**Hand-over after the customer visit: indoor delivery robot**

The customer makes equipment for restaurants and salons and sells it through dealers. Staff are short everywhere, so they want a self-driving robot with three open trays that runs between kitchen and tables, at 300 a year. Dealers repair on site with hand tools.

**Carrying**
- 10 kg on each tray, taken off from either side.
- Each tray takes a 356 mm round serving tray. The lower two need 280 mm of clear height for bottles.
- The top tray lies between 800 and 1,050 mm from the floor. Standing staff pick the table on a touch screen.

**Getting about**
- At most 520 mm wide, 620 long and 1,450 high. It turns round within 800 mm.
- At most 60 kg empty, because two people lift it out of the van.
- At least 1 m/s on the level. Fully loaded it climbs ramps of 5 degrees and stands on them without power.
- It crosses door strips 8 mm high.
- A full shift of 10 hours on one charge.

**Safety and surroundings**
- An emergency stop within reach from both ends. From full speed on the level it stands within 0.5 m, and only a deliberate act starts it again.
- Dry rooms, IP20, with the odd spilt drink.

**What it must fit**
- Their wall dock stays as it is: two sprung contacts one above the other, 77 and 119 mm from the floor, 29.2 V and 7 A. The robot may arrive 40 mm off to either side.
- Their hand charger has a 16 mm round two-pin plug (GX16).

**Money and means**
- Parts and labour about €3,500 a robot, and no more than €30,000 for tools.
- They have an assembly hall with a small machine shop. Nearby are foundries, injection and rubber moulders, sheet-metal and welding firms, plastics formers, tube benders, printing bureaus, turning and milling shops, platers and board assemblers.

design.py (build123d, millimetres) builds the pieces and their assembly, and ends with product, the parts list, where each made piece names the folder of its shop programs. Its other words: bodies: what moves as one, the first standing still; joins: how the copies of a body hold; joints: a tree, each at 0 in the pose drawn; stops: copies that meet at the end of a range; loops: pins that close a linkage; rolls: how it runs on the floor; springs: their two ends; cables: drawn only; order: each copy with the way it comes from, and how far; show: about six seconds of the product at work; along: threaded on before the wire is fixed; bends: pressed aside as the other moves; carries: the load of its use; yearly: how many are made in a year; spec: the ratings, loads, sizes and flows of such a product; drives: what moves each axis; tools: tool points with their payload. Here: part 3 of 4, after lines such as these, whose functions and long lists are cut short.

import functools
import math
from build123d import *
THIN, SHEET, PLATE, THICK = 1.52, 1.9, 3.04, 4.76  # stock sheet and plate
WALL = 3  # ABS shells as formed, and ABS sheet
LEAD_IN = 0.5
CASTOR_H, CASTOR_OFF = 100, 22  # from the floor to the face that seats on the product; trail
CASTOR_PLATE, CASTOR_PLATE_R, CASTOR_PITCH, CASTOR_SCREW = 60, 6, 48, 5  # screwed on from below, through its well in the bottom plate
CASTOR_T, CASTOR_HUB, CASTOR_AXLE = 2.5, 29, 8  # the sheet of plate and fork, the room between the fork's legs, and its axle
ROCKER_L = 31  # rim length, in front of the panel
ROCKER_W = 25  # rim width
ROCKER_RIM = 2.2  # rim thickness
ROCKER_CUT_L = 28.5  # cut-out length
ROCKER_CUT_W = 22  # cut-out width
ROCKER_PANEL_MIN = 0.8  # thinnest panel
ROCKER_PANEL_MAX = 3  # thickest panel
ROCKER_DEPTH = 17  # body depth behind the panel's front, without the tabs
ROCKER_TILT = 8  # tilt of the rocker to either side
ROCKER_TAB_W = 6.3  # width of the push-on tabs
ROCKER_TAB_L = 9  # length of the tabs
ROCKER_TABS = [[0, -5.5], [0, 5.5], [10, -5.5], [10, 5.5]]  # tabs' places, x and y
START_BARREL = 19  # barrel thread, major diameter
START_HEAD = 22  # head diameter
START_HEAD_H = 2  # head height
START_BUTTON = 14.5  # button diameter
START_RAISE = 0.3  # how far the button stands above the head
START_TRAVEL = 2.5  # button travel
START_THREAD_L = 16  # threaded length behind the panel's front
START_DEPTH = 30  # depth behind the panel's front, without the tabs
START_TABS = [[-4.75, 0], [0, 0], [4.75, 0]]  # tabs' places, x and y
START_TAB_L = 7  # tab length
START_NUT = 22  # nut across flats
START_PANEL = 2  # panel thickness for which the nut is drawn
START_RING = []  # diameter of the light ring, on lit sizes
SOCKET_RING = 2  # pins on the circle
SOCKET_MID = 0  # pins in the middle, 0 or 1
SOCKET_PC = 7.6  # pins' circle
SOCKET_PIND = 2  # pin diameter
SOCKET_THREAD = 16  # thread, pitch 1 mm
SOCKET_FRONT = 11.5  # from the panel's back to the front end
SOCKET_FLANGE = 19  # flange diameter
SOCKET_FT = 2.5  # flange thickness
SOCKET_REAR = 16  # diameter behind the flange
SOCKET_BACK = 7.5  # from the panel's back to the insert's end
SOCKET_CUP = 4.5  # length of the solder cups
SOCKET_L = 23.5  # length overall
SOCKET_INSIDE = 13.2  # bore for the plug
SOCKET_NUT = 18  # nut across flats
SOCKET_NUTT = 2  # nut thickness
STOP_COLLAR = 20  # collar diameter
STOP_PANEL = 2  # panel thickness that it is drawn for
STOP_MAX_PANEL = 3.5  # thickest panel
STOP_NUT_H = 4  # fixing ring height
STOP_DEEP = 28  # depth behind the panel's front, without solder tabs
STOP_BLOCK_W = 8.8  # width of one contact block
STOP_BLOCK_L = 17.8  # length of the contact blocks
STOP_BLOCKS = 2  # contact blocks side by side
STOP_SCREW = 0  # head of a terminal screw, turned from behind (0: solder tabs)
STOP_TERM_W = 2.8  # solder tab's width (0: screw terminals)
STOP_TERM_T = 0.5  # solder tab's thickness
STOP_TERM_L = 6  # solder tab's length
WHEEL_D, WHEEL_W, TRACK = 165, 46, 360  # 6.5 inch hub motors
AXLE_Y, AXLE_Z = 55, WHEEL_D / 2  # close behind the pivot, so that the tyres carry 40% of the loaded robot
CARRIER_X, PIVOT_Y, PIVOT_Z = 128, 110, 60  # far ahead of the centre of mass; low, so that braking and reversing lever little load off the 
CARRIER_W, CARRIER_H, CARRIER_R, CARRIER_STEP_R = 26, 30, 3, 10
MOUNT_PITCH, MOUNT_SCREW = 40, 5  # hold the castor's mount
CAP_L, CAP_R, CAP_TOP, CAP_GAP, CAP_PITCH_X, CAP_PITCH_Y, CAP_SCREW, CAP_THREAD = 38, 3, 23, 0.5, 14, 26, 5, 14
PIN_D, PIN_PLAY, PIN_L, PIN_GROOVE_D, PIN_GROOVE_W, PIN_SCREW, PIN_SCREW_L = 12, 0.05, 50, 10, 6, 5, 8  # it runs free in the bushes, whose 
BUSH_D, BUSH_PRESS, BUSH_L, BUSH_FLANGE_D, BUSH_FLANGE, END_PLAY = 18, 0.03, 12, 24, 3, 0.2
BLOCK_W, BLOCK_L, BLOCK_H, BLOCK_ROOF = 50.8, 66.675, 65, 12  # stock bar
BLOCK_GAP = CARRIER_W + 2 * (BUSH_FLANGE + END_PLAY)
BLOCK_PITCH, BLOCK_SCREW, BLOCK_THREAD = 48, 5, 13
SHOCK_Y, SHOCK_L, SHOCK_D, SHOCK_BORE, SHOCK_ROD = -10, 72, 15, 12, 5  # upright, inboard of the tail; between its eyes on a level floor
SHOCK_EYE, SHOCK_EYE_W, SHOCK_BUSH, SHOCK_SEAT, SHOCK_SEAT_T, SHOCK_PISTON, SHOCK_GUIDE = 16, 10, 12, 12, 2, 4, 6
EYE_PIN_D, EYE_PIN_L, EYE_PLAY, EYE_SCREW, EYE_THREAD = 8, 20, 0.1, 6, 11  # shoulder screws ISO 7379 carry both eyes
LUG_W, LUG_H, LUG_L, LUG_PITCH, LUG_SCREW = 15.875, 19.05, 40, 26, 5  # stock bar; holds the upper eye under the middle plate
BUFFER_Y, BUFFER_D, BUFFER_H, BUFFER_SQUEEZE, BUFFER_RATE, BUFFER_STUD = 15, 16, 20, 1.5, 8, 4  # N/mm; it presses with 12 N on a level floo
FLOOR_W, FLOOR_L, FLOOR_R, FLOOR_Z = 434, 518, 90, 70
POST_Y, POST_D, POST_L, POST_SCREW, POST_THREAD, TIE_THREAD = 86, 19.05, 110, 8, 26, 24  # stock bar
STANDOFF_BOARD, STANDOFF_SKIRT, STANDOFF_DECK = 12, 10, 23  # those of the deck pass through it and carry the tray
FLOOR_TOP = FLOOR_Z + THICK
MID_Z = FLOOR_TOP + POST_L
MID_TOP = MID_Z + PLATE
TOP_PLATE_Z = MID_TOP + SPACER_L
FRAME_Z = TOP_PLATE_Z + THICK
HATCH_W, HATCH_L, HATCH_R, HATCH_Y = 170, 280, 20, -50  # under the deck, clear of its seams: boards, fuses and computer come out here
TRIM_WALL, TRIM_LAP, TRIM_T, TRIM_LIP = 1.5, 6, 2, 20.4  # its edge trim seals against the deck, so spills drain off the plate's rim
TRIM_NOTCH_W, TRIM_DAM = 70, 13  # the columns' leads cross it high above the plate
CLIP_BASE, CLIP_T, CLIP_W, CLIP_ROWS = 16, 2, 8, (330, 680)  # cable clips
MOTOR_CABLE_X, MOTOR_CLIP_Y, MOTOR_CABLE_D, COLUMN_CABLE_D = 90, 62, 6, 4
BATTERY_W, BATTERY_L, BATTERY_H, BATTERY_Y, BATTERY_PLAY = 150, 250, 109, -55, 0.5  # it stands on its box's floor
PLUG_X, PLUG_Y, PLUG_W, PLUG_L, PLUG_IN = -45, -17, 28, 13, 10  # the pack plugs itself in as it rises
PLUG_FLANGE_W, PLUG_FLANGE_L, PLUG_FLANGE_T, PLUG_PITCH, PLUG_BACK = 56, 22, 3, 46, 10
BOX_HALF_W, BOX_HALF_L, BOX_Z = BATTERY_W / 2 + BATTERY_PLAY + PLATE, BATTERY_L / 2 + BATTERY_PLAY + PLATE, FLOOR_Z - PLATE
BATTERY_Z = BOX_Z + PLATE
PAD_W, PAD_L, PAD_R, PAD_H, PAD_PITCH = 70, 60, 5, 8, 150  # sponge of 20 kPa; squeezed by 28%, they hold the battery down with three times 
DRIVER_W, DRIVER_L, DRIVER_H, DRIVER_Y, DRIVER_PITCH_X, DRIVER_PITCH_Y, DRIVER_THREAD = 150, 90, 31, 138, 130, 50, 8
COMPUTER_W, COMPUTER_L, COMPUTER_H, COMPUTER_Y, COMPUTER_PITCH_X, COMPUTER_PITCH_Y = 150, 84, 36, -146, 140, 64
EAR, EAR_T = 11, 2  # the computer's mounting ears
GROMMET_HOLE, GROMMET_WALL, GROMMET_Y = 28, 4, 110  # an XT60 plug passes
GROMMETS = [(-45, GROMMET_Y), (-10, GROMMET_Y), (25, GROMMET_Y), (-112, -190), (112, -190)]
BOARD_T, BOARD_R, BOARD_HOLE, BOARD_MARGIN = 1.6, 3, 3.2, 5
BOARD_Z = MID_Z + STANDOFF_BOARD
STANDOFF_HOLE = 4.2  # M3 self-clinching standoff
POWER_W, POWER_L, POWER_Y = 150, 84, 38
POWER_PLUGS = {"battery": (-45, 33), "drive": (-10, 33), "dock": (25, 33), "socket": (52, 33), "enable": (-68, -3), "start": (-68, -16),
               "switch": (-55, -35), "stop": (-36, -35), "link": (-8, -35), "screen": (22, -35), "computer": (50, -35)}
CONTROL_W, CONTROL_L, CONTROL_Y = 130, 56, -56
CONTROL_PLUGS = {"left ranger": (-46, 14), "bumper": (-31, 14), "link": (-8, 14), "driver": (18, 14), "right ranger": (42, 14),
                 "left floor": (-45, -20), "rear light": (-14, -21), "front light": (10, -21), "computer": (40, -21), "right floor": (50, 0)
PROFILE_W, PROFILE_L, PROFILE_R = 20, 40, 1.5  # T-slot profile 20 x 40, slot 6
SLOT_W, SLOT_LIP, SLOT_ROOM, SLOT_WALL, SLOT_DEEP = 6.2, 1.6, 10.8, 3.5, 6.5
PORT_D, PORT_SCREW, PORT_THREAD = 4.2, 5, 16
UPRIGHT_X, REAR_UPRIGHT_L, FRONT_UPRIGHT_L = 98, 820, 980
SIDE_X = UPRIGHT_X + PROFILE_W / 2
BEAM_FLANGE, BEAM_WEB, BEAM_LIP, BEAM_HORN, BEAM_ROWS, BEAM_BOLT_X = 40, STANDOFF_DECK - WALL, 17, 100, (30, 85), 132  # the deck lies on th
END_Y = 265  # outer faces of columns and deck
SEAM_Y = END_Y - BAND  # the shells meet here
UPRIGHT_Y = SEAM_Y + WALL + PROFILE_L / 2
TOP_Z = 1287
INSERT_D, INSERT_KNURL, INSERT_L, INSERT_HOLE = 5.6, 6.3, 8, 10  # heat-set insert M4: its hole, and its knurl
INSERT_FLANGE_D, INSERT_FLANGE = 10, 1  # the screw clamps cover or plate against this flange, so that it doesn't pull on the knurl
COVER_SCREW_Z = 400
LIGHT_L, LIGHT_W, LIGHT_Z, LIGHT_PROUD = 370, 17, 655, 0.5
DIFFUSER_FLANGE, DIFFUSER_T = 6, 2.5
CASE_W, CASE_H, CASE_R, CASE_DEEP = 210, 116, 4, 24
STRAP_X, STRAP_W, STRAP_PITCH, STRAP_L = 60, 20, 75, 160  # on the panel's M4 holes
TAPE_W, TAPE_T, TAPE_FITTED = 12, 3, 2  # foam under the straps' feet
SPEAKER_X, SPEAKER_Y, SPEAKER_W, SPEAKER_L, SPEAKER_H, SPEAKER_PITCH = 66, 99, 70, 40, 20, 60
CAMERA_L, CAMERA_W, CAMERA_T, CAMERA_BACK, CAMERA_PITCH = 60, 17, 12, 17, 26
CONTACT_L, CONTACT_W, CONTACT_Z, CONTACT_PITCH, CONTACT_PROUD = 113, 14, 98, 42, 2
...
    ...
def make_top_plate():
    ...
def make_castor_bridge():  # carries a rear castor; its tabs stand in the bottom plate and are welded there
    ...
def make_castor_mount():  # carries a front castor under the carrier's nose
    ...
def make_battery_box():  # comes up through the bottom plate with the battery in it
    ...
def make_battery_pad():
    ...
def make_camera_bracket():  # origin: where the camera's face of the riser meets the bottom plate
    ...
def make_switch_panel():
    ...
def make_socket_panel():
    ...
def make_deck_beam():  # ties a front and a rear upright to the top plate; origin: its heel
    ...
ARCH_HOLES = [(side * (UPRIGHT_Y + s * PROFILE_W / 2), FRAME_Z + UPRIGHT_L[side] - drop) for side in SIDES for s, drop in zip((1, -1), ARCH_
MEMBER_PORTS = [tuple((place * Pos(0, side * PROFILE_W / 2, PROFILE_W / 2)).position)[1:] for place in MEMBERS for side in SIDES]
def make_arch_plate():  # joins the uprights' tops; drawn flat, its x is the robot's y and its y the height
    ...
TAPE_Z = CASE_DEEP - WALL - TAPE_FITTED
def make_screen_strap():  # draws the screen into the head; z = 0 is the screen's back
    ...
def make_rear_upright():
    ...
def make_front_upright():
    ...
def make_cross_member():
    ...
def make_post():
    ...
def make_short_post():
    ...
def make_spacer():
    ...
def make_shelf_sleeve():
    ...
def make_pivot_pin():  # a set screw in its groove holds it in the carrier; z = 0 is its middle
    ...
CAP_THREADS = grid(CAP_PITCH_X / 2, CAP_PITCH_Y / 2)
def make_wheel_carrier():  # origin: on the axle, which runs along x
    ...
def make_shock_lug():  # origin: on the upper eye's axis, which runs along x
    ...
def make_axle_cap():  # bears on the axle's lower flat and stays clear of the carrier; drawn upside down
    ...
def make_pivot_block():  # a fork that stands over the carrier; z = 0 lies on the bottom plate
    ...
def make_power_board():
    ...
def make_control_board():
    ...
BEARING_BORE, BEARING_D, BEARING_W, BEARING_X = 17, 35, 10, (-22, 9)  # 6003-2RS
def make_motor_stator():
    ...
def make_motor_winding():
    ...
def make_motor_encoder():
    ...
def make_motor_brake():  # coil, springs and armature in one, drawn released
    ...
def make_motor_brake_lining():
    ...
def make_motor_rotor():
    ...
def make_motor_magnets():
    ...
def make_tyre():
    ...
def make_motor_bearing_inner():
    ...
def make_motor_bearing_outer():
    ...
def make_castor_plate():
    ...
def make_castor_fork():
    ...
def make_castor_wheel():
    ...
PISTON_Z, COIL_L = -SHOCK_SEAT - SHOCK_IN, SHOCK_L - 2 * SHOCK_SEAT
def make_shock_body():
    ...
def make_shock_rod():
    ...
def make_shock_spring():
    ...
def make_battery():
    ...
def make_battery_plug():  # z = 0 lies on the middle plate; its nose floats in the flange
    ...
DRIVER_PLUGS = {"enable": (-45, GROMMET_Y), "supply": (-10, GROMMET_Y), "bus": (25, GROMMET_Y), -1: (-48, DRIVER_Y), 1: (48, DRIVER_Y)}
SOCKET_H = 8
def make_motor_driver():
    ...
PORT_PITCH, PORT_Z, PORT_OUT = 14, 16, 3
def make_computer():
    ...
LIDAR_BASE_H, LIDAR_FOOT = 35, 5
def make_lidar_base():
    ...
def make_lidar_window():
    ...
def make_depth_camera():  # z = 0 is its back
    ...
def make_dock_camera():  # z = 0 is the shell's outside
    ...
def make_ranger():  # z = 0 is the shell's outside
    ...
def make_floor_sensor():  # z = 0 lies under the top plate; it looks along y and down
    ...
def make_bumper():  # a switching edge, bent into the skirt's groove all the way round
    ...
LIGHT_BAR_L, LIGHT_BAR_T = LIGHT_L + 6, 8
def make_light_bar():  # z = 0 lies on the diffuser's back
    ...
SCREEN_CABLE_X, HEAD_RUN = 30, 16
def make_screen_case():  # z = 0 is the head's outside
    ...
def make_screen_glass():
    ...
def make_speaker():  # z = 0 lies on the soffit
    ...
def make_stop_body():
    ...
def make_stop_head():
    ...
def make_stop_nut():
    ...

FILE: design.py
def make_stop_contacts():
    top = -STOP_MAX_PANEL - STOP_NUT_H - 2
    with BuildPart() as contacts:
        with Locations((0, 0, top - 3)):
            Box(STOP_COLLAR, STOP_COLLAR, 6)  # coupling on the body's end
        fillet(contacts.edges().filter_by(Axis.Z), 2)
        with Locations((0, 0, (top - 6 - STOP_DEEP) / 2)):
            with GridLocations(STOP_BLOCK_W, 0, STOP_BLOCKS, 1):
                Box(STOP_BLOCK_W - 0.3, STOP_BLOCK_L, STOP_DEEP + top - 6)
        if STOP_SCREW:
            with GridLocations(STOP_BLOCK_W, STOP_BLOCK_L, STOP_BLOCKS, 2):
                with Locations((0, 0, 8 - STOP_DEEP)):
                    Box(4.5, 12, 4.5, mode=Mode.SUBTRACT)  # the wire goes in at the block's end
            with GridLocations(STOP_BLOCK_W, STOP_BLOCK_L - 10, STOP_BLOCKS, 2):
                with Locations((0, 0, -STOP_DEEP)):
                    Cylinder(STOP_SCREW / 2 + 0.5, 6, mode=Mode.SUBTRACT)
                with Locations((0, 0, 2.-STOP_DEEP - 4)):
                    Cylinder(STOP_SCREW / 2, 2.4)  # terminal screw, sunk
                with Locations((0, 0, 1 - STOP_DEEP)):
                    Box(STOP_SCREW, 1, 1.6, mode=Mode.SUBTRACT)
        else:
            with Locations((0, 0, -STOP_DEEP - STOP_TERM_L / 2)):
                with GridLocations(STOP_BLOCK_W, STOP_BLOCK_L - 1.6 * STOP_TERM_W, STOP_BLOCKS, 2):
                    Box(STOP_TERM_W, STOP_TERM_T, STOP_TERM_L)
    return contacts.part


STOP_PLUG_W, STOP_PLUG_H = 19, 9


def make_stop_plug():  # z = 0 lies on the contact blocks
    with BuildPart() as plug:
        Box(STOP_PLUG_W, STOP_PLUG_W, STOP_PLUG_H, align=DOWN)
        fillet(plug.edges().filter_by(Axis.Z), 2)
        with GridLocations(STOP_BLOCK_W, STOP_BLOCK_L - 1.6 * STOP_TERM_W, STOP_BLOCKS, 2):
            Box(STOP_TERM_W + 0.2, STOP_TERM_T - 0.05, STOP_TERM_L + 0.5, align=DOWN, mode=Mode.SUBTRACT)  # sprung receptacles
    return plug.part


def make_rocker_housing():
    with BuildPart() as housing:
        with Locations((0, 0, ROCKER_RIM / 2)):
            Box(ROCKER_L, ROCKER_W, ROCKER_RIM)
        fillet(housing.edges().filter_by(Axis.Z), 1)
        chamfer(housing.faces().sort_by(Axis.Z)[-1].edges(), 0.5)
        with Locations((0, 0, -ROCKER_DEPTH / 2)):
            Box(ROCKER_CUT_L - 0.3, ROCKER_CUT_W - 0.3, ROCKER_DEPTH)
        with BuildSketch(Plane.XZ):  # snap wedges at both ends; their slopes take every panel thickness
            end = ROCKER_CUT_L / 2 - 0.2
            Polygon((end, -ROCKER_PANEL_MIN), (end + 0.75, -ROCKER_PANEL_MAX - 0.4), (end, -ROCKER_DEPTH * 0.65), align=None)
            mirror(about=Plane.YZ)
        extrude(amount=ROCKER_CUT_W * 0.22, both=True)
        with Locations((0, 0, -2.5 - ROCKER_L / 10)):  # well for the rocker
            Box(ROCKER_CUT_L - 2.3, ROCKER_CUT_W - 1.7, ROCKER_L, align=(Align.CENTER, Align.CENTER, Align.MIN), mode=Mode.SUBTRACT)
        with Locations(Location((0, 0, ROCKER_RIM / 2), (90, 0, 0))):
            Cylinder(0.65, ROCKER_CUT_W - 0.8, mode=Mode.SUBTRACT)  # the rocker's pivots snap in here
        with Locations(*[(x, y, -ROCKER_DEPTH - ROCKER_TAB_L / 2) for x, y in ROCKER_TABS]):
            Box(0.8, ROCKER_TAB_W, ROCKER_TAB_L)
        with Locations(*[Location((x, y, -ROCKER_DEPTH - ROCKER_TAB_L * 0.6), (0, 90, 0)) for x, y in ROCKER_TABS]):
            Cylinder(ROCKER_TAB_W / 7, 2, mode=Mode.SUBTRACT)
    return housing.part


def make_rocker_rocker():
    r, slope = ROCKER_CUT_L / 2 - 1.3, math.tan(math.radians(ROCKER_TILT))
    top = ROCKER_RIM / 2 + 0.3  # height of the V's bottom above the pivot
    with BuildPart() as level:
        with BuildSketch(Plane.XZ):
            Circle(r)
            Polygon((0, top), (r, top + r * slope), (r, -2), (-r, -2), (-r, top + r * slope), align=None, mode=Mode.INTERSECT)
        extrude(amount=ROCKER_CUT_W / 2 - 1, both=True)
        with Locations(Location((0, 0, 0), (90, 0, 0))):
            Cylinder(0.6, ROCKER_CUT_W - 0.9)
        with BuildSketch(Plane(Location((0.55 * r, 0, top + 0.55 * r * slope), (0, -ROCKER_TILT, 0)))):
            Rectangle(r * 0.4, 0.6)  # I: on
        extrude(amount=-0.2, mode=Mode.SUBTRACT)
        with BuildSketch(Plane(Location((-0.55 * r, 0, top + 0.55 * r * slope), (0, ROCKER_TILT, 0)))):
            Circle(r * 0.2)  # O: off
            Circle(r * 0.2 - 0.5, mode=Mode.SUBTRACT)
        extrude(amount=-0.2, mode=Mode.SUBTRACT)
    with BuildPart() as rocker:  # drawn off, its O end pressed
        with Locations(Location((0, 0, ROCKER_RIM / 2), (0, -ROCKER_TILT, 0))):
            add(level.part)
    return rocker.part


def make_start_body():
    with BuildPart() as body:
        with Locations((0, 0, START_HEAD_H / 2)):
            Cylinder(START_HEAD / 2, START_HEAD_H)
        chamfer(body.edges().sort_by(Axis.Z)[-1], 0.8)
        with Locations((0, 0, -START_THREAD_L / 2)):
            Cylinder(START_BARREL / 2, START_THREAD_L)
        with Locations((0, 0, -START_DEPTH / 2)):
            Cylinder(START_BARREL / 2 - 1, START_DEPTH)  # plastic switch block
        with Locations(*[(x, y, -START_DEPTH - START_TAB_L / 2) for x, y in START_TABS]):
            Box(0.5, 2.2 if START_BARREL < 14 else 2.8, START_TAB_L)
        with Locations(*[Location((x, y, -START_DEPTH - START_TAB_L + 2), (0, 90, 0)) for x, y in START_TABS]):
            Cylinder(0.6, 1, mode=Mode.SUBTRACT)
        for ring in START_RING:  # light ring round the button
            with Locations((0, 0, START_HEAD_H)):
                Cylinder(ring / 2, 0.5, mode=Mode.SUBTRACT)
        with Locations((0, 0, START_HEAD_H - 2.6 - START_TRAVEL)):
            Cylinder(START_BUTTON / 2 + 0.1, 9, align=(Align.CENTER, Align.CENTER, Align.MIN), mode=Mode.SUBTRACT)
    return body.part


def make_start_button():
    with BuildPart() as button:
        with Locations((0, 0, START_HEAD_H - 2.5)):
            Cylinder(START_BUTTON / 2, 2.5 + START_RAISE, align=(Align.CENTER, Align.CENTER, Align.MIN))
        fillet(button.edges().sort_by(Axis.Z)[-1], 0.25)
    return button.part


def make_start_nut():
    with BuildPart() as nut:
        with BuildSketch(Plane.XY.offset(-START_PANEL)):
            RegularPolygon(START_NUT / 2, 6, major_radius=False)
            Circle(START_BARREL / 2 + 0.04, mode=Mode.SUBTRACT)
        extrude(amount=-3)
    return nut.part


def make_socket_shell():
    with BuildPart() as shell:
        with BuildSketch(Plane.XY.offset(-SOCKET_BACK)):
            Circle(SOCKET_REAR / 2)
        extrude(amount=SOCKET_BACK)
        with BuildSketch(Plane.XY.offset(-SOCKET_FT)):
            Circle(SOCKET_FLANGE / 2)
        extrude(amount=SOCKET_FT)
        with BuildSketch():
            Circle(SOCKET_THREAD / 2)
        extrude(amount=SOCKET_FRONT)
        chamfer(shell.faces().sort_by(Axis.Z)[-1].edges(), 0.4)
        Cylinder(SOCKET_INSIDE / 2, 3 * SOCKET_L, mode=Mode.SUBTRACT)
        with Locations((0, SOCKET_INSIDE / 2, 0)):  # the slot for the plug's key
            Box(2.2, 1.2, SOCKET_FRONT + 1, align=(Align.CENTER, Align.CENTER, Align.MIN), mode=Mode.SUBTRACT)
    return shell.part


def make_socket_insert():
    with BuildPart() as insert:
        with Locations((0, 0, -SOCKET_BACK)):
            Cylinder(SOCKET_INSIDE / 2 - 0.03, SOCKET_BACK + 1, align=(Align.CENTER, Align.CENTER, Align.MIN))
        with PolarLocations(SOCKET_PC / 2, SOCKET_RING, start_angle=90 + 180 / SOCKET_RING):
            Cylinder(SOCKET_PIND / 2 + 0.03, 3 * SOCKET_L, mode=Mode.SUBTRACT)
        if SOCKET_MID:
            Cylinder(SOCKET_PIND / 2 + 0.03, 3 * SOCKET_L, mode=Mode.SUBTRACT)
    return insert.part


def make_socket_pins():
    with BuildPart() as pins:
        with BuildSketch(Plane.XY.offset(-SOCKET_BACK - SOCKET_CUP)) as ends:
            with PolarLocations(SOCKET_PC / 2, SOCKET_RING, start_angle=90 + 180 / SOCKET_RING):
                Circle(SOCKET_PIND / 2)
            if SOCKET_MID:
                Circle(SOCKET_PIND / 2)
        extrude(amount=SOCKET_L - 2)
        chamfer(pins.faces().group_by(Axis.Z)[-1].edges(), 0.2 * SOCKET_PIND)
        with BuildSketch(Plane.XY.offset(-SOCKET_BACK - SOCKET_CUP)):  # hollow ends for the solder
            with PolarLocations(SOCKET_PC / 2, SOCKET_RING, start_angle=90 + 180 / SOCKET_RING):
                Circle(0.32 * SOCKET_PIND)
            if SOCKET_MID:
                Circle(0.32 * SOCKET_PIND)
        extrude(amount=SOCKET_CUP - 0.5, mode=Mode.SUBTRACT)
    return pins.part


def make_socket_nut():
    with BuildPart() as nut:
        with BuildSketch(Plane.XY.offset(2)):
            RegularPolygon(SOCKET_NUT / 2, 6, major_radius=False)
            Circle(SOCKET_THREAD / 2 + 0.04, mode=Mode.SUBTRACT)
        extrude(amount=SOCKET_NUTT)
    return nut.part


# ================================================================ standard parts
CAP_HEADS = {3: (5.5, 2.5), 4: (7, 3), 5: (8.5, 4), 6: (10, 5), 8: (13, 6)}  # ISO 4762: head, key
BUTTON_HEADS = {3: (5.7, 1.65, 2), 4: (7.6, 2.2, 2.5), 5: (9.5, 2.75, 3), 6: (10.5, 3.3, 4)}  # ISO 7380: head, height, key
LOCK_NUT = 8, 4.7, 6.2  # ISO 7040 M5: across flats, hexagon, height
FLANGE_BOLT = 25, 13, 8.1, 18, 1.2  # DIN 6921 M8: length, across flats, head, flange, flange's edge
EYE_PIN_HEAD, EYE_PIN_NECK = (13, 5.5, 4), (4.6, 2.6)  # ISO 7379: head, height, key; neck, length


def hexagon(across, height, z=0):
    with BuildPart() as part:
        with BuildSketch(Plane.XY.offset(z)):
            RegularPolygon(across / 2, 6, major_radius=False)
        extrude(amount=height)
    return part.part


@functools.cache
def make_screw(standard, d, length):
    """The head bears at z = 0; the shank points down."""
    if standard == "ISO4762":
        (head, key), top = CAP_HEADS[d], d
        outline = [(d / 2, 0), (head / 2, 0), (head / 2, 0.9 * top), (0.45 * head, top)]
    elif standard == "ISO7380":
        head, top, key = BUTTON_HEADS[d]
        outline = [(d / 2, 0), (head / 2, 0), (head / 2, 0.15 * top), (0.42 * head, 0.6 * top), (0.62 * key, top)]
    elif standard == "ISO4026":
        top, key, outline = 0, d / 2, [(d / 2, 0)]
    else:
        top, key = 0, 3
        outline = [(d / 2, (d - COUNTERSINK_D) / 2), (COUNTERSINK_D / 2, 0)]
    with BuildPart() as screw:
        add(turned([(0, -length), (0.4 * d, -length), (d / 2, 0.1 * d - length), *outline, (0, top)]))
        add(hexagon(key, 0.45 * d, z=top - 0.45 * d), mode=Mode.SUBTRACT)
    return screw.part


WASHERS = {4: (12, 1), 5: (15, 1.2)}  # ISO 7093: diameter, thickness


@functools.cache
def make_washer_screw(d, length):
    """A button head screw with a large captive washer, which bears at z = 0."""
    washer, t = WASHERS[d]
    with BuildPart() as screw:
        Cylinder(washer / 2, t, align=UP)
        with Locations((0, 0, t)):
            add(make_screw("ISO7380", d, length))
    return screw.part


def make_foot_screw():  # pan head, cross recess
    with BuildPart() as screw:
        add(turned([(0, -FOOT_SCREW_L), (FOOT_SCREW_D / 2, 2 - FOOT_SCREW_L), (FOOT_SCREW_D / 2, 0), (2.8, 0), (2.8, 2.2, 1.2), (0, 2.2)]))
        with BuildSketch(Plane.XY.offset(2.2)):
            Rectangle(3, 0.7)
            Rectangle(0.7, 3)
        extrude(amount=-1.3, mode=Mode.SUBTRACT)
    return screw.part


def make_lock_nut():
    across, flats, height = LOCK_NUT
    with BuildPart() as nut:
        add(hexagon(across, flats))
        Cylinder(0.47 * across, height, align=UP)
        Hole(5 / 2)
    return nut.part


def make_flange_bolt():  # the flange bears at z = 0
    (length, across, head, flange, edge), r = FLANGE_BOLT, POST_SCREW / 2
    with BuildPart() as bolt:
        add(hexagon(across, head))
        add(turned([(0, -length), (r - 1, -length), (r, 1 - length), (r, 0), (flange / 2, 0), (flange / 2, edge), (across / 2 - 1, 2 * edge), (0, 2 * edge)]))
    return bolt.part

def make_shoulder_screw():  # the shoulder seats at z = 0
    (head, height, key), (neck, neck_l), r = EYE_PIN_HEAD, EYE_PIN_NECK, EYE_SCREW / 2
    top = EYE_PIN_L + height
    with BuildPart() as screw:
        add(turned([(0, -EYE_THREAD), (r - LEAD_IN, -EYE_THREAD), (r, LEAD_IN - EYE_THREAD), (r, -neck_l), (neck / 2, -neck_l), (neck / 2, 0), (EYE_PIN_D / 2, 0),
                    (EYE_PIN_D / 2, EYE_PIN_L), (head / 2, EYE_PIN_L), (head / 2, top - LEAD_IN), (head / 2 - LEAD_IN, top), (0, top)]))
        add(hexagon(key, 0.6 * height, z=top - 0.6 * height), mode=Mode.SUBTRACT)
    return screw.part


STUD = 8  # a standoff's stud, and the depth of its thread


def make_standoff(length, round_d=0):  # M4
    with BuildPart() as standoff:
        if round_d:
            Cylinder(round_d / 2, length, align=UP)
        else:
            add(hexagon(7, length))
        Cylinder(4 / 2, STUD, align=DOWN)
        with Locations((0, 0, length)):
            Cylinder(4 / 2, STUD, align=DOWN, mode=Mode.SUBTRACT)
    return standoff.part


def make_board_standoff():  # M3; z = 0 is flush with the plate's underside
    return turned([(3 / 2, 0), (STANDOFF_HOLE / 2, 0), (STANDOFF_HOLE / 2, STANDOFF_BOARD), (3 / 2, STANDOFF_BOARD)])


HAMMER_UNDER, HAMMER_NECK, HAMMER_L, HAMMER_BALL = 3.1, 1.3, 12, 3


def make_hammer_nut():  # z = 0 bears under the slot's lips; the slot runs along x
    with BuildPart() as nut:
        with BuildSketch(Plane.YZ):
            add(rounded_outline(both_sides([(4, -HAMMER_UNDER), (5, 1 - HAMMER_UNDER), (5, 0), (2.9, 0), (2.9, HAMMER_NECK)])))
        extrude(amount=HAMMER_L / 3, both=True)
        extrude(nut.faces().sort_by(Axis.X)[-1], HAMMER_L / 3)
        with Locations((HAMMER_L / 2 - 0.5, 0, SLOT_LIP - SLOT_DEEP + HAMMER_BALL / 2)):
            Sphere(HAMMER_BALL / 2)  # sprung against the slot's floor, it keeps the nut where it is set
        Hole(5 / 2)
    return nut.part


def make_insert():  # z = 0 is its flange's face; drawn at the size of its hole, into whose wall its knurl is melted
    end = -INSERT_FLANGE - INSERT_L
    return turned([(2, 0), (INSERT_FLANGE_D / 2, 0), (INSERT_FLANGE_D / 2, -INSERT_FLANGE), (INSERT_D / 2, -INSERT_FLANGE), (INSERT_D / 2, end), (2, end)])


def make_clinch_nut():
    return turned([(2, -0.9), (CLINCH_HOLE / 2, -0.9), (CLINCH_HOLE / 2, 0), (3.95, 0), (3.95, 2), (2, 2)])


def make_bush():  # the flange seats at z = 0
    low, r = BUSH_FLANGE - BUSH_L, (BUSH_D + BUSH_PRESS) / 2
    return turned([(PIN_D / 2, low), (r - LEAD_IN, low), (r, low + LEAD_IN), (r, 0), (BUSH_FLANGE_D / 2, 0), (BUSH_FLANGE_D / 2, BUSH_FLANGE), (PIN_D / 2, BUSH_FLANGE)])


def make_buffer():  # z = 0 lies on the bottom plate
    return turned([(0, -STUD), (BUFFER_STUD / 2, -STUD), (BUFFER_STUD / 2, 0), (BUFFER_D / 2, 0), (BUFFER_D / 2, BUFFER_H, 2), (0, BUFFER_H)])


def make_grommet():  # the plate lies from z = 0 upward
    bore, hole, rim = GROMMET_HOLE / 2 - GROMMET_WALL, GROMMET_HOLE / 2, GROMMET_HOLE / 2 + 2.5
    return turned([(bore, -2), (rim, -2, 1), (rim, 0), (hole, 0), (hole, PLATE), (rim, PLATE), (rim, PLATE + 2, 1), (bore, PLATE + 2)])


def make_hatch_trim():  # the plate lies from z = 0 upward
    outline = lambda out: square_opening(HATCH_W + 2 * out, HATCH_L + 2 * out, HATCH_R + out)
    with BuildPart() as trim:
        for z, height, out in ((-TRIM_T, TRIM_T, TRIM_LAP), (0, THICK, 0), (THICK, TRIM_T, TRIM_LAP), (THICK, TRIM_LIP, TRIM_WALL)):
            with BuildSketch(Plane.XY.offset(z)):
                add(outline(out))
                add(outline(-TRIM_WALL), mode=Mode.SUBTRACT)
            extrude(amount=height)
        with Locations((0, 0, THICK + TRIM_DAM)):
            Box(TRIM_NOTCH_W, 2 * HATCH_L, TRIM_LIP, align=UP, mode=Mode.SUBTRACT)
    return trim.part


def make_clip(d):  # the cable runs along x
    with BuildPart() as clip:
        Box(CLIP_BASE, CLIP_BASE, CLIP_T / 2, align=UP)
        with BuildSketch(Plane.YZ):
            with Locations((0, CLIP_T + d / 2)):
                Circle(d / 2 + 1.2)
                Rectangle(d, d / 2 + CLIP_T, align=(Align.CENTER, Align.MAX))
                Circle(d / 2, mode=Mode.SUBTRACT)
                Rectangle(0.6 * d, d, align=(Align.CENTER, Align.MIN), mode=Mode.SUBTRACT)
        extrude(amount=CLIP_W / 2, both=True)
    return clip.part


def make_strap_tape():
    with BuildPart() as tape:
        Box(STRAP_W, TAPE_W, TAPE_T, align=UP)
    return tape.part


TERMINAL_T, TERMINAL_L, TERMINAL_R = 0.8, 18, 2.4


def make_ring_terminal():  # the wire leaves along +x
    with BuildPart() as terminal:
        with BuildSketch():
            Circle(4.25)
            Rectangle(9, 4, align=(Align.MIN, Align.CENTER))
            Circle(2.15, mode=Mode.SUBTRACT)
        extrude(amount=TERMINAL_T)
        with BuildSketch(Plane.YZ.offset(TERMINAL_L)):
            with Locations((0, TERMINAL_R + 0.1)):
                Circle(TERMINAL_R)
        extrude(amount=-10)
    return terminal.part


# ================================================================ where the copies stand
def at(points, z):
    return [Pos(x, y, z) for x, y in points]


def under(points, z):
    return [Pos(x, y, z) * OVER for x, y in points]


def moved(places, *shift):
    return [place * Pos(*shift) for place in places]


def pairs(places, pitch_x=0, pitch_y=0):
    return [place * Pos(side * pitch_x / 2, side * pitch_y / 2) for place in places for side in SIDES]


MODULES = [Rot(0, 0, 180), Rot(0, 0, 0)]  # left, right
CARRIERS = [Pos(side * CARRIER_X, AXLE_Y, AXLE_Z) for side in SIDES]
CAPS = [place * OVER for place in CARRIERS]
PIVOT_POINTS = [(side * CARRIER_X, PIVOT_Y) for side in SIDES]
PIVOTS = [facing((x, y, PIVOT_Z), (1, 0, 0), (0, 1, 0)) for x, y in PIVOT_POINTS]
BUSHES = [place * turn * Pos(0, 0, -BLOCK_GAP / 2) for place in PIVOTS for turn in (Rot(0, 0, 0), OVER)]
SHOCKS = [Pos(side * SHOCK_X, SHOCK_Y, SHOCK_TOP) for side in SIDES]
SHOCK_SCREWS = [facing((side * (CARRIER_X - CARRIER_W / 2), SHOCK_Y, z), (-side, 0, 0)) for side in SIDES for z in (SHOCK_TOP, SHOCK_FOOT)]
WHEELS = [Pos(0, AXLE_Y) * place for place in moved(MODULES, TRACK / 2, 0, AXLE_Z)]
BEARINGS = [place * Pos(x, 0) for place in WHEELS for x in BEARING_X]
SWIVELS = [Pos(x, y, CASTOR_H) * Rot(0, 0, -90) for x, y in REAR_CASTORS + FRONT_CASTORS]
BOSSES = COLUMN_BOSSES[-1] + COLUMN_BOSSES[1] + HEAD_BOSSES
BRACKETS = [Rot(0, 0, 90 - side * 90) * Pos(0, SEAM_Y, z) for z in TRAY_Z[1:] for side in SIDES]
CONTACT_BACKS = [place * OVER for place in pairs(moved(CONTACTS, 0, 0, -WALL - HOLDER_T), CONTACT_SCREWS)]
STRIPS = [place * Pos(0, 0, CONTACT_PROUD - CONTACT_T) * Rot(0, 0, turn) for place, turn in zip(CONTACTS, (0, 180))]
TERMINALS = [place * OVER for place in moved(STRIPS, TERMINAL_X, 0)]
STOP_CABLE_X, LIGHT_CABLE_X = -12, {-1: 0, 1: 12}
clip_rows = lambda side, x, rows: [facing((x, side * (SEAM_Y + WALL), z), (0, side, 0), (0, 0, 1)) for z in rows]
REAR_CLIPS = [place for s in SIDES for place in clip_rows(-1, s * SCREEN_CABLE_X, CLIP_ROWS)] + clip_rows(-1, LIGHT_CABLE_X[-1], CLIP_ROWS[:1])
FRONT_CLIPS = clip_rows(1, STOP_CABLE_X, CLIP_ROWS) + clip_rows(1, LIGHT_CABLE_X[1], CLIP_ROWS[:1])
MOTOR_CLIPS = [facing((side * MOTOR_CABLE_X, MOTOR_CLIP_Y, MID_Z), (0, 0, -1), (0, 1, 0)) for side in SIDES]
CLIFF_RUN = CLIP_T + COLUMN_CABLE_D / 2
CLIFF_BENDS = [(place * Pos(0, -CLIFF_L, -CLIFF_RUN)).position for place in CLIFFS]
CLIFF_CLIPS = [facing((bend.X, CLIFF_CLIP_Y, TOP_PLATE_Z), (0, 0, -1), (0, 1, 0)) for bend in CLIFF_BENDS]
STRAPS = pairs([SCREEN * Pos(0, 0, -CASE_DEEP)], 2 * STRAP_X)
ROCKER = facing((SWITCH_X, SWITCH_PANEL_Y, ROCKER_Z), (0, -1, 0), (0, 0, 1))
ROCKER_PIVOT = ROCKER * Pos(0, 0, ROCKER_RIM / 2)
START = facing((SWITCH_X, SWITCH_PANEL_Y, START_Z), (0, -1, 0), (1, 0, 0))
SOCKET = facing((SOCKET_X, SOCKET_PANEL_Y + SHEET, SOCKET_Z), (0, -1, 0), (1, 0, 0))
# places on the profiles' faces where a screw meets a hammer nut: z points out of the face, x along the slot
inner_slot = lambda side, rows: [facing((s * UPRIGHT_X, side * (SEAM_Y + WALL), z), (0, -side, 0), (0, 0, 1)) for z in rows for s in SIDES]
BEAM_SLOTS = [MODULES[k] * facing((SIDE_X, side * (UPRIGHT_Y + s * PROFILE_W / 2), FRAME_Z + z), (1, 0, 0), (0, 0, 1)) for k in (0, 1) for side in SIDES for s, z in zip(SIDES, BEAM_ROWS)]
ARCH_SLOTS = [facing((side * SIDE_X, y, z), (side, 0, 0), (0, 0, 1)) for side in SIDES for y, z in ARCH_HOLES]
COVER_SLOTS = [place for side in SIDES for place in inner_slot(side, [COVER_SCREW_Z])]
BRACKET_SLOTS = [place for z in SHELF_ROWS for side in SIDES for place in inner_slot(side, [z])]
LAP_SLOTS = [place for side in SIDES for place in inner_slot(side, [LAP_SCREW_Z[side]])]
SOFFIT_SLOTS = [place * OVER for place in SOFFIT_NUTS]
SLOTS = BEAM_SLOTS + COVER_SLOTS + BRACKET_SLOTS + LAP_SLOTS + ARCH_SLOTS + SOFFIT_SLOTS

SCREWS = {  # standard, thread, length; those that touch only metal, and the posts' and shock absorbers' screws, go in with medium-strength thread locker
    "Driver screw": ("ISO7380", 4, 10), "Box screw": ("ISO7380", 4, 8), "Bracket screw": ("ISO4762", 3, 8), "Camera screw": ("ISO4762", 3, 6),
    "Cap screw": ("ISO4762", CAP_SCREW, 35),  # crosswise to 5.5 N m: 22 kN on the axle's flats, and 90 MPa in the cap
    "Castor screw": ("ISO4762", CASTOR_SCREW, 8), "Mount screw": ("ISO10642", MOUNT_SCREW, 16), "Pin screw": ("ISO4026", PIN_SCREW, PIN_SCREW_L), "Block screw": ("ISO10642", BLOCK_SCREW, 16),
    "Cheek screw": ("ISO4762", BLOCK_SCREW, 16), "Lug screw": ("ISO4762", LUG_SCREW, 16), "Sensor screw": ("ISO4762", 3, 8),
    "Lidar screw": ("ISO4762", 3, 8), "Board screw": ("ISO7380", 3, 6), "Computer screw": ("ISO4762", 3, 5), "Panel screw": ("ISO4762", 3, 5), "Plug screw": ("ISO7380", 3, 6),
    "Terminal screw": ("ISO7380", 4, 6), "Upright screw": ("ISO10642", PORT_SCREW, 16), "Beam bolt": ("ISO10642", 5, 16), "Frame screw": ("ISO7380", 5, 8),
    "Member screw": ("ISO4762", PORT_SCREW, 16), "Tie bolt": ("ISO4762", POST_SCREW, 100), "Strap screw": ("ISO7380", 4, 6), "Speaker screw": ("ISO7380", 3, 8),
    "Shelf screw": ("ISO7380", 5, 10), "Tray screw": ("ISO7380", 4, 6), "Deck screw": ("ISO7380", 4, 8),
}
WASHER_SCREWS = {  # thread, length; on ABS, with a nylon patch and no liquid locker: M4 to 0.6 N m and M5 to 1.2 N m, 8 MPa under the washer
    "Contact screw": (4, 10), "Shell screw": (4, 12), "Skirt screw": (4, 10), "Boss screw": (4, 12), "Cover screw": (5, 10), "Lap screw": (5, 12),
}


def copies(piece, places):
    return [place * piece for place in places]


def screws(name, places):
    return copies(make_screw(*SCREWS[name]) if name in SCREWS else make_washer_screw(*WASHER_SCREWS[name]), places)


if __name__ == "__main__":
    assembly = Compound(children=[
        Pos(0, 0, FLOOR_Z) * make_bottom_plate(),  # Bottom plate-1
        *copies(make_castor_bridge(), at(REAR_CASTORS, FLOOR_Z)),  # Castor bridge
        *copies(make_castor_plate(), SWIVELS),  # Castor plate
        *copies(make_castor_fork(), SWIVELS),  # Castor fork
        *copies(make_castor_wheel(), SWIVELS),  # Castor wheel
        *screws("Castor screw", [place * Pos(x, y, -CASTOR_T) * OVER for place in SWIVELS for x, y in CASTOR_THREADS]),  # Castor screw
        Pos(0, DRIVER_Y, FLOOR_TOP) * make_motor_driver(),  # Motor driver-1
        *screws("Driver screw", under(DRIVER_HOLES, FLOOR_Z)),  # Driver screw
        *copies(make_camera_bracket(), CAMERA_BRACKETS),  # Camera bracket
        *screws("Bracket screw", under(CAMERA_FOOT_HOLES, FLOOR_Z)),  # Bracket screw
        *copies(make_depth_camera(), CAMERAS),  # Depth camera
        *screws("Camera screw", [place * OVER for place in pairs(moved(CAMERAS, 0, 0, -PLATE), CAMERA_PITCH)]),  # Camera screw
        Pos(0, BATTERY_Y, BOX_Z) * make_battery_box(),  # Battery box-1
        *screws("Box screw", under(BOX_HOLES, BOX_Z)),  # Box screw
        *copies(make_battery_pad(), [Pos(0, BATTERY_Y + side * PAD_PITCH / 2, MID_Z - PAD_H) for side in SIDES]),  # Battery pad
        Pos(0, BATTERY_Y, BATTERY_Z) * make_battery(),  # Battery-1
        # drive modules
        *copies(make_wheel_carrier(), CARRIERS),  # Wheel carrier
        *copies(make_pivot_block(), at(PIVOT_POINTS, FLOOR_TOP)),  # Pivot block
        *screws("Block screw", under(BLOCK_HOLES, FLOOR_Z)),  # Block screw
        *screws("Cheek screw", under(CHEEK_HOLES, FLOOR_Z)),  # Cheek screw
        *copies(make_bush(), BUSHES),  # Bush
        *copies(make_pivot_pin(), PIVOTS),  # Pivot pin
        *screws("Pin screw", under(PIVOT_POINTS, PIVOT_Z - PIN_GROOVE_D / 2 - PIN_SCREW_L)),  # Pin screw
        *copies(make_castor_mount(), at(FRONT_CASTORS, CASTOR_H)),  # Castor mount
        *screws("Mount screw", pairs(under(FRONT_CASTORS, CASTOR_H), pitch_y=MOUNT_PITCH)),  # Mount screw
        *copies(make_buffer(), at(BUFFERS, FLOOR_TOP)),  # Buffer
        *copies(make_shock_body(), SHOCKS),  # Shock body
        *copies(make_shock_rod(), SHOCKS),  # Shock rod
        *copies(make_shock_spring(), moved(SHOCKS, 0, 0, -SHOCK_SEAT - COIL_L)),  # Shock spring
        *copies(make_shock_lug(), [Pos(side * LUG_X, SHOCK_Y, SHOCK_TOP) for side in SIDES]),  # Shock lug
        *copies(make_shoulder_screw(), SHOCK_SCREWS),  # Shock screw
        *screws("Lug screw", at(LUG_HOLES, MID_TOP)),  # Lug screw
        *copies(make_motor_stator(), WHEELS),  # Motor stator
        *copies(make_motor_winding(), WHEELS),  # Motor winding
        *copies(make_motor_encoder(), WHEELS),  # Motor encoder
        *copies(make_motor_brake(), WHEELS),  # Motor brake
        *copies(make_motor_brake_lining(), WHEELS),  # Motor brake lining
        *copies(make_motor_bearing_inner(), BEARINGS),  # Motor bearing inner
        *copies(make_motor_bearing_outer(), BEARINGS),  # Motor bearing outer
        *copies(make_motor_rotor(), WHEELS),  # Motor rotor
        *copies(make_motor_magnets(), WHEELS),  # Motor magnets
        *copies(make_tyre(), WHEELS),  # Tyre
        *copies(make_axle_cap(), CAPS),  # Axle cap
        *screws("Cap screw", [place * Pos(x, y, CAP_TOP) for place in CAPS for x, y in CAP_THREADS]),  # Cap screw
        *copies(make_post(), at(POSTS[:2], FLOOR_TOP)),  # Post
        *copies(make_short_post(), at(POSTS[2:], FLOOR_TOP + BLOCK_H)),  # Short post
        *copies(make_flange_bolt(), under(POSTS[:2], FLOOR_Z) + under(POSTS[2:], FLOOR_TOP + BLOCK_H - BLOCK_ROOF)),  # Post screw
        # middle plate and what it carries
        Pos(0, 0, MID_Z) * make_middle_plate(),  # Middle plate-1
        Pos(PLUG_X, PLUG_Y, MID_TOP) * make_battery_plug(),  # Battery plug-1
        *screws("Plug screw", at(PLUG_HOLES, MID_TOP + PLUG_FLANGE_T)),  # Plug screw
        *copies(make_clip(MOTOR_CABLE_D), MOTOR_CLIPS),  # Motor clip
        *copies(make_grommet(), at(GROMMETS, MID_Z)),  # Grommet
        Pos(0, LIDAR_Y, MID_TOP) * make_lidar_base(),  # Lidar base-1
        Pos(0, LIDAR_Y, MID_TOP) * make_lidar_window(),  # Lidar window-1
        *screws("Lidar screw", at(LIDAR_HOLES, MID_TOP + LIDAR_FOOT)),  # Lidar screw
        *copies(make_board_standoff(), at(BOARD_HOLES, MID_Z)),  # Board standoff
        Pos(0, POWER_Y, BOARD_Z) * make_power_board(),  # Power board-1
        Pos(0, CONTROL_Y, BOARD_Z) * make_control_board(),  # Control board-1
        *screws("Board screw", at(BOARD_HOLES, BOARD_Z + BOARD_T)),  # Board screw
        Pos(0, COMPUTER_Y, MID_TOP) * make_computer(),  # Computer-1
        *screws("Computer screw", at(COMPUTER_HOLES, MID_TOP + EAR_T)),  # Computer screw
        make_switch_panel(),  # Switch panel-1
        make_socket_panel(),  # Socket panel-1
        *screws("Panel screw", at(PANEL_HOLES, MID_TOP + SHEET)),  # Panel screw
        ROCKER * make_rocker_housing(),  # Main switch housing-1
        ROCKER_PIVOT * Rot(0, 2 * ROCKER_TILT, 0) * Pos(0, 0, -ROCKER_RIM / 2) * make_rocker_rocker(),  # Main switch rocker-1
        START * make_start_body(),  # Start button body-1
        START * make_start_button(),  # Start button cap-1
        START * Pos(0, 0, START_PANEL - SHEET) * make_start_nut(),  # Start button nut-1
        SOCKET * make_socket_shell(),  # Charge socket shell-1
        SOCKET * make_socket_insert(),  # Charge socket insert-1
        SOCKET * make_socket_pins(),  # Charge socket pins-1
        SOCKET * Pos(0, 0, SHEET - SOCKET_NUTT) * make_socket_nut(),  # Charge socket nut-1
        *copies(make_spacer(), at(POSTS, MID_TOP)),  # Spacer
        # base shell and skirt
        make_base_shell(),  # Base shell-1
        *copies(make_shell_block(), SHELL_BLOCK_PLACES),  # Shell block
        *screws("Shell screw", under(SHELL_BLOCKS, FLOOR_Z)),  # Shell screw
        *copies(make_camera_window(), WINDOWS),  # Camera window
        LENS * make_dock_camera(),  # Dock camera-1
        *copies(make_ranger(), RANGERS),  # Ranger
        HOLDER * Pos(0, 0, -WALL) * make_contact_holder(),  # Contact holder-1
        *copies(make_contact_strip(), STRIPS),  # Contact strip
        *copies(make_ring_terminal(), TERMINALS),  # Ring terminal
        *screws("Terminal screw", moved(TERMINALS, 0, 0, TERMINAL_T)),  # Terminal screw
        *screws("Contact screw", CONTACT_BACKS),  # Contact screw
        *copies(make_standoff(STANDOFF_SKIRT, WASHERS[4][0]), under(SKIRT_HOLES, FLOOR_Z)),  # Skirt standoff
        make_skirt(),  # Skirt-1
        make_bay_sill(),  # Bay sill-1
        FOOT_SCREW * make_foot_screw(),  # Foot screw-1
        make_bumper(),  # Bumper-1
        *screws("Skirt screw", under(SKIRT_HOLES, SKIRT_Z1 - SKIRT_SEAT)),  # Skirt screw
        # upper frame
        Pos(0, 0, TOP_PLATE_Z) * make_top_plate(),  # Top plate-1
        Pos(0, HATCH_Y, TOP_PLATE_Z) * make_hatch_trim(),  # Hatch trim-1
        *copies(make_floor_sensor(), CLIFFS),  # Floor sensor
        *screws("Sensor screw", under(CLIFF_HOLES, TOP_PLATE_Z - CLIFF_EAR_T)),  # Sensor screw
        *copies(make_clip(COLUMN_CABLE_D), CLIFF_CLIPS),  # Sensor clip
        *copies(make_standoff(STANDOFF_DECK), at(TRAY_HOLES, FRAME_Z)),  # Deck standoff
        *copies(make_rear_upright(), at(UPRIGHTS[:2], FRAME_Z)),  # Rear upright
        *copies(make_front_upright(), at(UPRIGHTS[2:], FRAME_Z)),  # Front upright
        *screws("Upright screw", under(PORTS, TOP_PLATE_Z)),  # Upright screw
        *copies(make_hammer_nut(), moved(SLOTS, 0, 0, -SLOT_LIP)),  # Hammer nut
        *copies(make_deck_beam(), moved(MODULES, SIDE_X, 0, FRAME_Z)),  # Deck beam
        *screws("Beam bolt", under(BEAM_BOLTS, TOP_PLATE_Z)),  # Beam bolt
        *copies(make_lock_nut(), at(BEAM_BOLTS, FRAME_Z + PLATE)),  # Beam nut
        *copies(make_arch_plate(), [Location(Plane.YZ.offset(x)) for x in (-SIDE_X - PLATE, SIDE_X)]),  # Arch plate
        *screws("Frame screw", moved(BEAM_SLOTS + ARCH_SLOTS, 0, 0, PLATE)),  # Frame screw
        *copies(make_cross_member(), [place * Pos(-SIDE_X, 0, PROFILE_W / 2) * Rot(0, 90, 0) for place in MEMBERS]),  # Cross member
        *screws("Member screw", [facing((side * (SIDE_X + PLATE), y, z), (side, 0, 0)) for side in SIDES for y, z in MEMBER_PORTS]),  # Member screw
        *screws("Tie bolt", at(POSTS, FRAME_Z + PLATE)),  # Tie bolt
        # arch
        make_deck(),  # Deck-1
        Location(Plane.XZ.offset(SEAM_Y)) * make_rear_cover(),  # Rear cover-1
        Location(Plane.XZ.offset(-SEAM_Y - WALL)) * make_front_cover(),  # Front cover-1
        *copies(make_clip(COLUMN_CABLE_D), REAR_CLIPS + FRONT_CLIPS),  # Column clip
        make_soffit(),  # Soffit-1
        *screws("Cover screw", moved(COVER_SLOTS + SOFFIT_SLOTS, 0, 0, WALL)),  # Cover screw
        *screws("Lap screw", moved(LAP_SLOTS, 0, 0, 2 * WALL)),  # Lap screw
        *copies(make_speaker(), SPEAKERS),  # Speaker
        *screws("Speaker screw", [place * OVER for place in moved(SPEAKER_HOLES, 0, 0, -WALL)]),  # Speaker screw
        make_screen_column(),  # Screen column-1
        make_sensor_column(),  # Sensor column-1
        *copies(make_diffuser(), LIGHTS.values()),  # Diffuser
        *copies(make_light_bar(), moved(LIGHTS.values(), 0, 0, -WALL - DIFFUSER_T)),  # Light bar
        make_head(),  # Head-1
        *copies(make_boss(), moved(BOSSES, 0, 0, INSERT_FLANGE)),  # Boss
        *copies(make_insert(), [place * OVER for place in BOSSES] + under(SHELL_BLOCKS, FLOOR_TOP)),  # Insert
        *screws("Boss screw", [place * OVER for place in moved(BOSSES, 0, 0, -WALL)]),  # Boss screw
        SCREEN * make_screen_case(),  # Screen case-1
        SCREEN * make_screen_glass(),  # Screen glass-1
        *copies(make_screen_strap(), STRAPS),  # Screen strap
        *copies(make_strap_tape(), pairs(moved(STRAPS, 0, 0, TAPE_Z), pitch_y=STRAP_L - TAPE_W)),  # Strap tape
        *screws("Strap screw", [place * OVER for place in pairs(moved(STRAPS, 0, 0, -THIN), pitch_y=STRAP_PITCH)]),  # Strap screw
        STOP * make_stop_body(),  # Stop button body-1
        STOP * make_stop_head(),  # Stop button head-1
        STOP * Pos(0, 0, STOP_PANEL - WALL) * make_stop_nut(),  # Stop button nut-1
        STOP * make_stop_contacts(),  # Stop button contacts-1
        STOP * Pos(0, 0, -STOP_DEEP) * make_stop_plug(),  # Stop plug-1
        # trays
        *copies(make_tray_bracket(), BRACKETS),  # Tray bracket
        *copies(make_clinch_nut(), [place * OVER for place in pairs(moved(BRACKETS, 0, TRAY_SCREW_Y - SEAM_Y, -SHEET), 2 * TRAY_SCREW_X)]),  # Clinch nut

        *copies(make_shelf_sleeve(), BRACKET_SLOTS),  # Shelf sleeve
        *screws("Shelf screw", moved(BRACKET_SLOTS, 0, 0, WALL + SHEET)),  # Shelf screw
        *copies(make_tray(), [Pos(0, 0, z) for z in TRAY_Z]),  # Tray
        *screws("Deck screw", at(TRAY_HOLES, TRAY_Z[0] + THIN)),  # Deck screw
        *screws("Tray screw", [place for z in TRAY_Z[1:] for place in at(TRAY_HOLES, z + THIN)]),  # Tray screw
    ])


# ================================================================ cables
def lead(d, finish, *points, start_on="frame"):
    """A cable along straight runs, with a bend of over three diameters at each corner; its first run lies on start_on."""
    points = [Vector(p) for p in points]
    ways = [(b - a).normalized() for a, b in zip(points, points[1:])]
    through = [(points[0], ways[0])]
    for corner, before, after in zip(points[1:], ways, ways[1:]):
        reach = 3.2 * d * tan(before.get_angle(after) / 2)
        through += [(corner - before * reach, before), (corner + after * reach, after)]
    through.append((points[-1], ways[-1]))
    return {"d": d, "finish": finish, "through": [[start_on if k < 2 else "frame", [round(v, 2) for v in p], [round(v, 4) for v in way]] for k, (p, way) in enumerate(through)]}


def plug(plugs, board_y, name, z, shift=0):
    """From a connector on a board, straight up to z."""
    x, y = plugs[name]
    return [(x + shift, board_y + y, BOARD_Z + BOARD_T), (x + shift, board_y + y, z)]


def port(side, k, x):
    """From x into the computer's socket k, counted from the front."""
    y, z = COMPUTER_Y + (1.5 - k) * PORT_PITCH, MID_TOP + PORT_Z
    return [(side * x, y, z), (side * (COMPUTER_W / 2 - EAR + PORT_OUT), y, z)]


def spot(place, *point):
    return tuple((place * Pos(*point)).position)


def to_column(x, side):
    """Over the hatch's trim and along inside the deck to the foot of a column, below its clips."""
    return [(x, HATCH_Y + side * (HATCH_L / 2 - 15), DECK_RUN), (x, side * CLIP_RUN, DECK_RUN)]


def slack(x, side, z, depth, reach=75):
    """A loose S across a column, from z upward and depth from its clips; it draws out as the head or the column is taken off."""
    y, far = side * (CLIP_RUN + depth), math.copysign(reach, x)
    return [(x, side * CLIP_RUN, z - 50), (x, y, z), (-far, y, z), (-far, y, z + 35), (far, y, z + 35), (far, y, z + 70), (x, y, z + 70), (x, side * CLIP_RUN, z + 120)]


def to_screen(x):
    return [*to_column(x, -1), *slack(x, -1, SLACK_Z, 10 + x / 6), (x, -CLIP_RUN, slope_z(-CLIP_RUN, HEAD_RUN)), spot(SCREEN, x, -CASE_H / 2, -HEAD_RUN)]


def to_light(side, pole):
    x, y, z = LIGHT_CABLE_X[side] + pole, side * (END_Y - WALL - DIFFUSER_T - LIGHT_BAR_T / 2), LIGHT_Z - LIGHT_BAR_L / 2
    loop_y, loop_z = side * (CLIP_RUN + 16), z - 75
    return [*to_column(x, side), (x, side * CLIP_RUN, loop_z - 40), (x, loop_y, loop_z - pole), (80 + pole, loop_y, loop_z - pole), (80 + pole, loop_y, loop_z + 25 + pole),
            (pole, y, loop_z + 25 + pole), (pole, y, z)]


def to_speaker(side, speaker, pole):
    run = [(SCREEN_CABLE_X, ridge_y(HEAD_RUN)), (SCREEN_CABLE_X, 8), (95, 8), (95, 28), (20, 28), (20, 48), (52, 48), (52, 75), (SPEAKER_X, SPEAKER_Y)]
    return [spot(SCREEN, side * SCREEN_CABLE_X, CASE_H / 2, pole - HEAD_RUN), *[(side * x, y + pole * (y == SPEAKER_Y), TOP_Z - HEAD_RUN + pole) for x, y in run], spot(speaker, 0, pole, SPEAKER_H)]


def to_contact(terminal):
    corner = Vector(spot(terminal, TERMINAL_L + 11, 0, TERMINAL_R))
    return [(corner.X, DRIVER_Y + 50, 128), corner, spot(terminal, TERMINAL_L, 0, TERMINAL_R)]


power = functools.partial(plug, POWER_PLUGS, POWER_Y)
control = functools.partial(plug, CONTROL_PLUGS, CONTROL_Y)
DECK_RUN, SLACK_Z, DRIVER_TOP = FRAME_Z + TRIM_DAM + 2.5, 850, FLOOR_TOP + DRIVER_H + SOCKET_H
CLIP_RUN, MOTOR_RUN = SEAM_Y + WALL + CLIP_T + COLUMN_CABLE_D / 2, MID_Z - CLIP_T - MOTOR_CABLE_D / 2
(ENABLE_X, _), (DRIVE_X, _), (DOCK_X, _), (LEFT_X, BAY_Y), (RIGHT_X, _) = GROMMETS
RED, BLACK, GREY, BLUE = "#b02020 plastic", "black rubber", "grey plastic", "#2050a0 plastic"
POLES, XT60_POLE = (RED, BLACK), 3.6

# Rails
#   25.6 V, 25 A peak: battery -> its plug -> power board J1 -> fuse F1 (25 A) -> drive relay K1 (30 A) -> J3 -> motor driver (2 x 10 A rated, 2 x 25 A phase peak); 4 mm2 leads
#   24 V, 2 x 0.4 A: the driver's brake outputs -> the motors' brake coils, held at half voltage; with the driver unfed or not enabled, springs apply the brakes
#   25.6 V, 2.3 A: F1 -> fuse F2 (4 A) -> main switch (J2) -> 12 V converter, and the stop circuit
#   12 V, 3.7 A peak of the converter's 5: computer (J8), screen (J9), control board (J7) with lights and floor sensors; the computer feeds lidar and cameras over USB
#   5 V and 3.3 V, 0.1 A: control board -> rangers, processor, CAN transceiver, inertial sensor
#   29.2 V in: dock strips (J5, 7 A) and charging socket (J6, 3 A), each through its diodes -> fuse F3 (10 A) -> battery; neither is ever live from the pack
# Stop circuit, of category 1: the drives brake, and are then cut off
#   main switch -> the stop button's first contact (J4) -> start button (J10), bridged by K2's own contact -> coils of K2 and K1; so only the start button brings the drives back
#   from there the stop button's second contact -> the driver's enable input (J11); without it the driver slows down at 1.8 m/s2 and lets the brakes fall in, even if K1 has stuck
#   a capacitor behind a diode keeps K1 in for the 0.7 s that this takes; the processor opens K1 once the wheels stand, and without it K1 drops after 1 to 3 s
#   K2 also drops when the processor's heartbeat stops for 0.1 s, or when the charger's lead is in the socket
#   K2's second contact charges the driver's capacitors through a diode and a 22 ohm PTC, so nothing feeds back round the main switch
#   the processor closes K1 once they are full, and reports a K1 that hasn't opened
# Loads and inputs
#   hub motors: phases, brake, Hall sensors and encoder in one cable each, from the driver; CAN to the control board
#   unpowered, the brakes hold 121 N, against 71 N of the loaded robot on 5 degrees; the screen releases them for pushing, and a dead robot is dragged against them
#   J7 brings the processor the voltages of battery, drive, dock, socket, stop button and K2
#   floor sensors: 12 V and CAN from the control board; if either misses the floor or falls silent, the processor stops the robot, within 0.55 m from full speed
#   lidar and cameras: if any falls silent, the computer stops the robot, and if the computer does, the processor stops it
#   near people, and always when it backs or turns on the spot, the robot keeps to a creep that the bumper cushions
#   rangers, bumper and both light bars: control board; speakers: the screen's amplifier; screen and control board: data to the computer; there is no fan
# Leads of 3 mm and more to switches, sensors and units are sheathed, with all their cores; each ends in a keyed plug that isn't drawn
# Plugs that differ in voltage or use differ in family or in their number of pins; the leads to the head have 150 mm of slack or more, to be plugged in before it closes
CABLES = [
    *[lead(4.5, finish, (PLUG_X + x, PLUG_Y, MID_TOP + PLUG_BACK), (PLUG_X + x, PLUG_Y, 238), *power("battery", 238, x)[::-1]) for x, finish in zip((-XT60_POLE, XT60_POLE), POLES)],
    lead(3, "yellow plastic", *power("enable", 230), (ENABLE_X - 20, GROMMET_Y - 25, 230), (ENABLE_X, GROMMET_Y, 230), (ENABLE_X, GROMMET_Y, DRIVER_TOP)),
    *[lead(4.5, finish, *power("drive", 238, x), (DRIVE_X + x, GROMMET_Y, 238), (DRIVE_X + x, GROMMET_Y, DRIVER_TOP)) for x, finish in zip((XT60_POLE, -XT60_POLE), POLES)],
    lead(3, BLUE, *control("driver", 246), (DOCK_X - 4, GROMMET_Y + 1, 246), (DOCK_X - 4, GROMMET_Y + 1, DRIVER_TOP)),
    *[lead(MOTOR_CABLE_D, BLACK, (side * (TRACK / 2 - 10), AXLE_Y, AXLE_Z), (side * MOTOR_CABLE_X, AXLE_Y, AXLE_Z), (side * MOTOR_CABLE_X, MOTOR_CLIP_Y - 45, MOTOR_RUN), (side * MOTOR_CABLE_X, MOTOR_CLIP_Y + 15, MOTOR_RUN),
           (side * MOTOR_CABLE_X, 108, 160), (side * MOTOR_CABLE_X, DRIVER_Y, 160), (*DRIVER_PLUGS[side], 160), (*DRIVER_PLUGS[side], DRIVER_TOP), start_on=name + " carrier")
      for side, name in zip(SIDES, ("left", "right"))],
    *[lead(3, finish, *power("dock", 230, 2.5 * side), (DOCK_X + 2, GROMMET_Y + 3 * side, 230), (DOCK_X + 2, GROMMET_Y + 3 * side, 128), *to_contact(terminal))
      for side, finish, terminal in zip(SIDES, (BLACK, RED), TERMINALS)],
    lead(4, RED, spot(SOCKET, 0, 0, -SOCKET_BACK - SOCKET_CUP), (SOCKET_X, BAY_Y - 12, SOCKET_Z), (RIGHT_X, BAY_Y, SOCKET_Z), (RIGHT_X, BAY_Y, 232), (100, POWER_Y + 33, 232), *power("socket", 232)[::-1]),
    lead(4, RED, spot(ROCKER, 5, 0, -ROCKER_DEPTH - ROCKER_TAB_L), (SWITCH_X, BAY_Y - 8, ROCKER_Z + 5), (SWITCH_X - 30, BAY_Y - 6, ROCKER_Z + 5), (LEFT_X - 3, BAY_Y - 2, ROCKER_Z + 42), (LEFT_X - 3, BAY_Y - 2, 234), (-100, POWER_Y - 35, 234), *power("switch", 234)[::-1]),
    *[lead(1.8, finish, spot(START, x, 0, -START_DEPTH - START_TAB_L), (SWITCH_X + x, BAY_Y - 4 + side, START_Z), (LEFT_X + 3 + side, BAY_Y + 2 + side, START_Z), (LEFT_X + 3 + side, BAY_Y + 2 + side, 226),
           (-95 + side, POWER_Y - 16, 226 + side), *power("start", 226 + side, side)[::-1]) for side, finish, (x, _) in zip(SIDES, POLES, START_TABS)],
    lead(4, GREY, *power("link", 228), *control("link", 228)[::-1]),
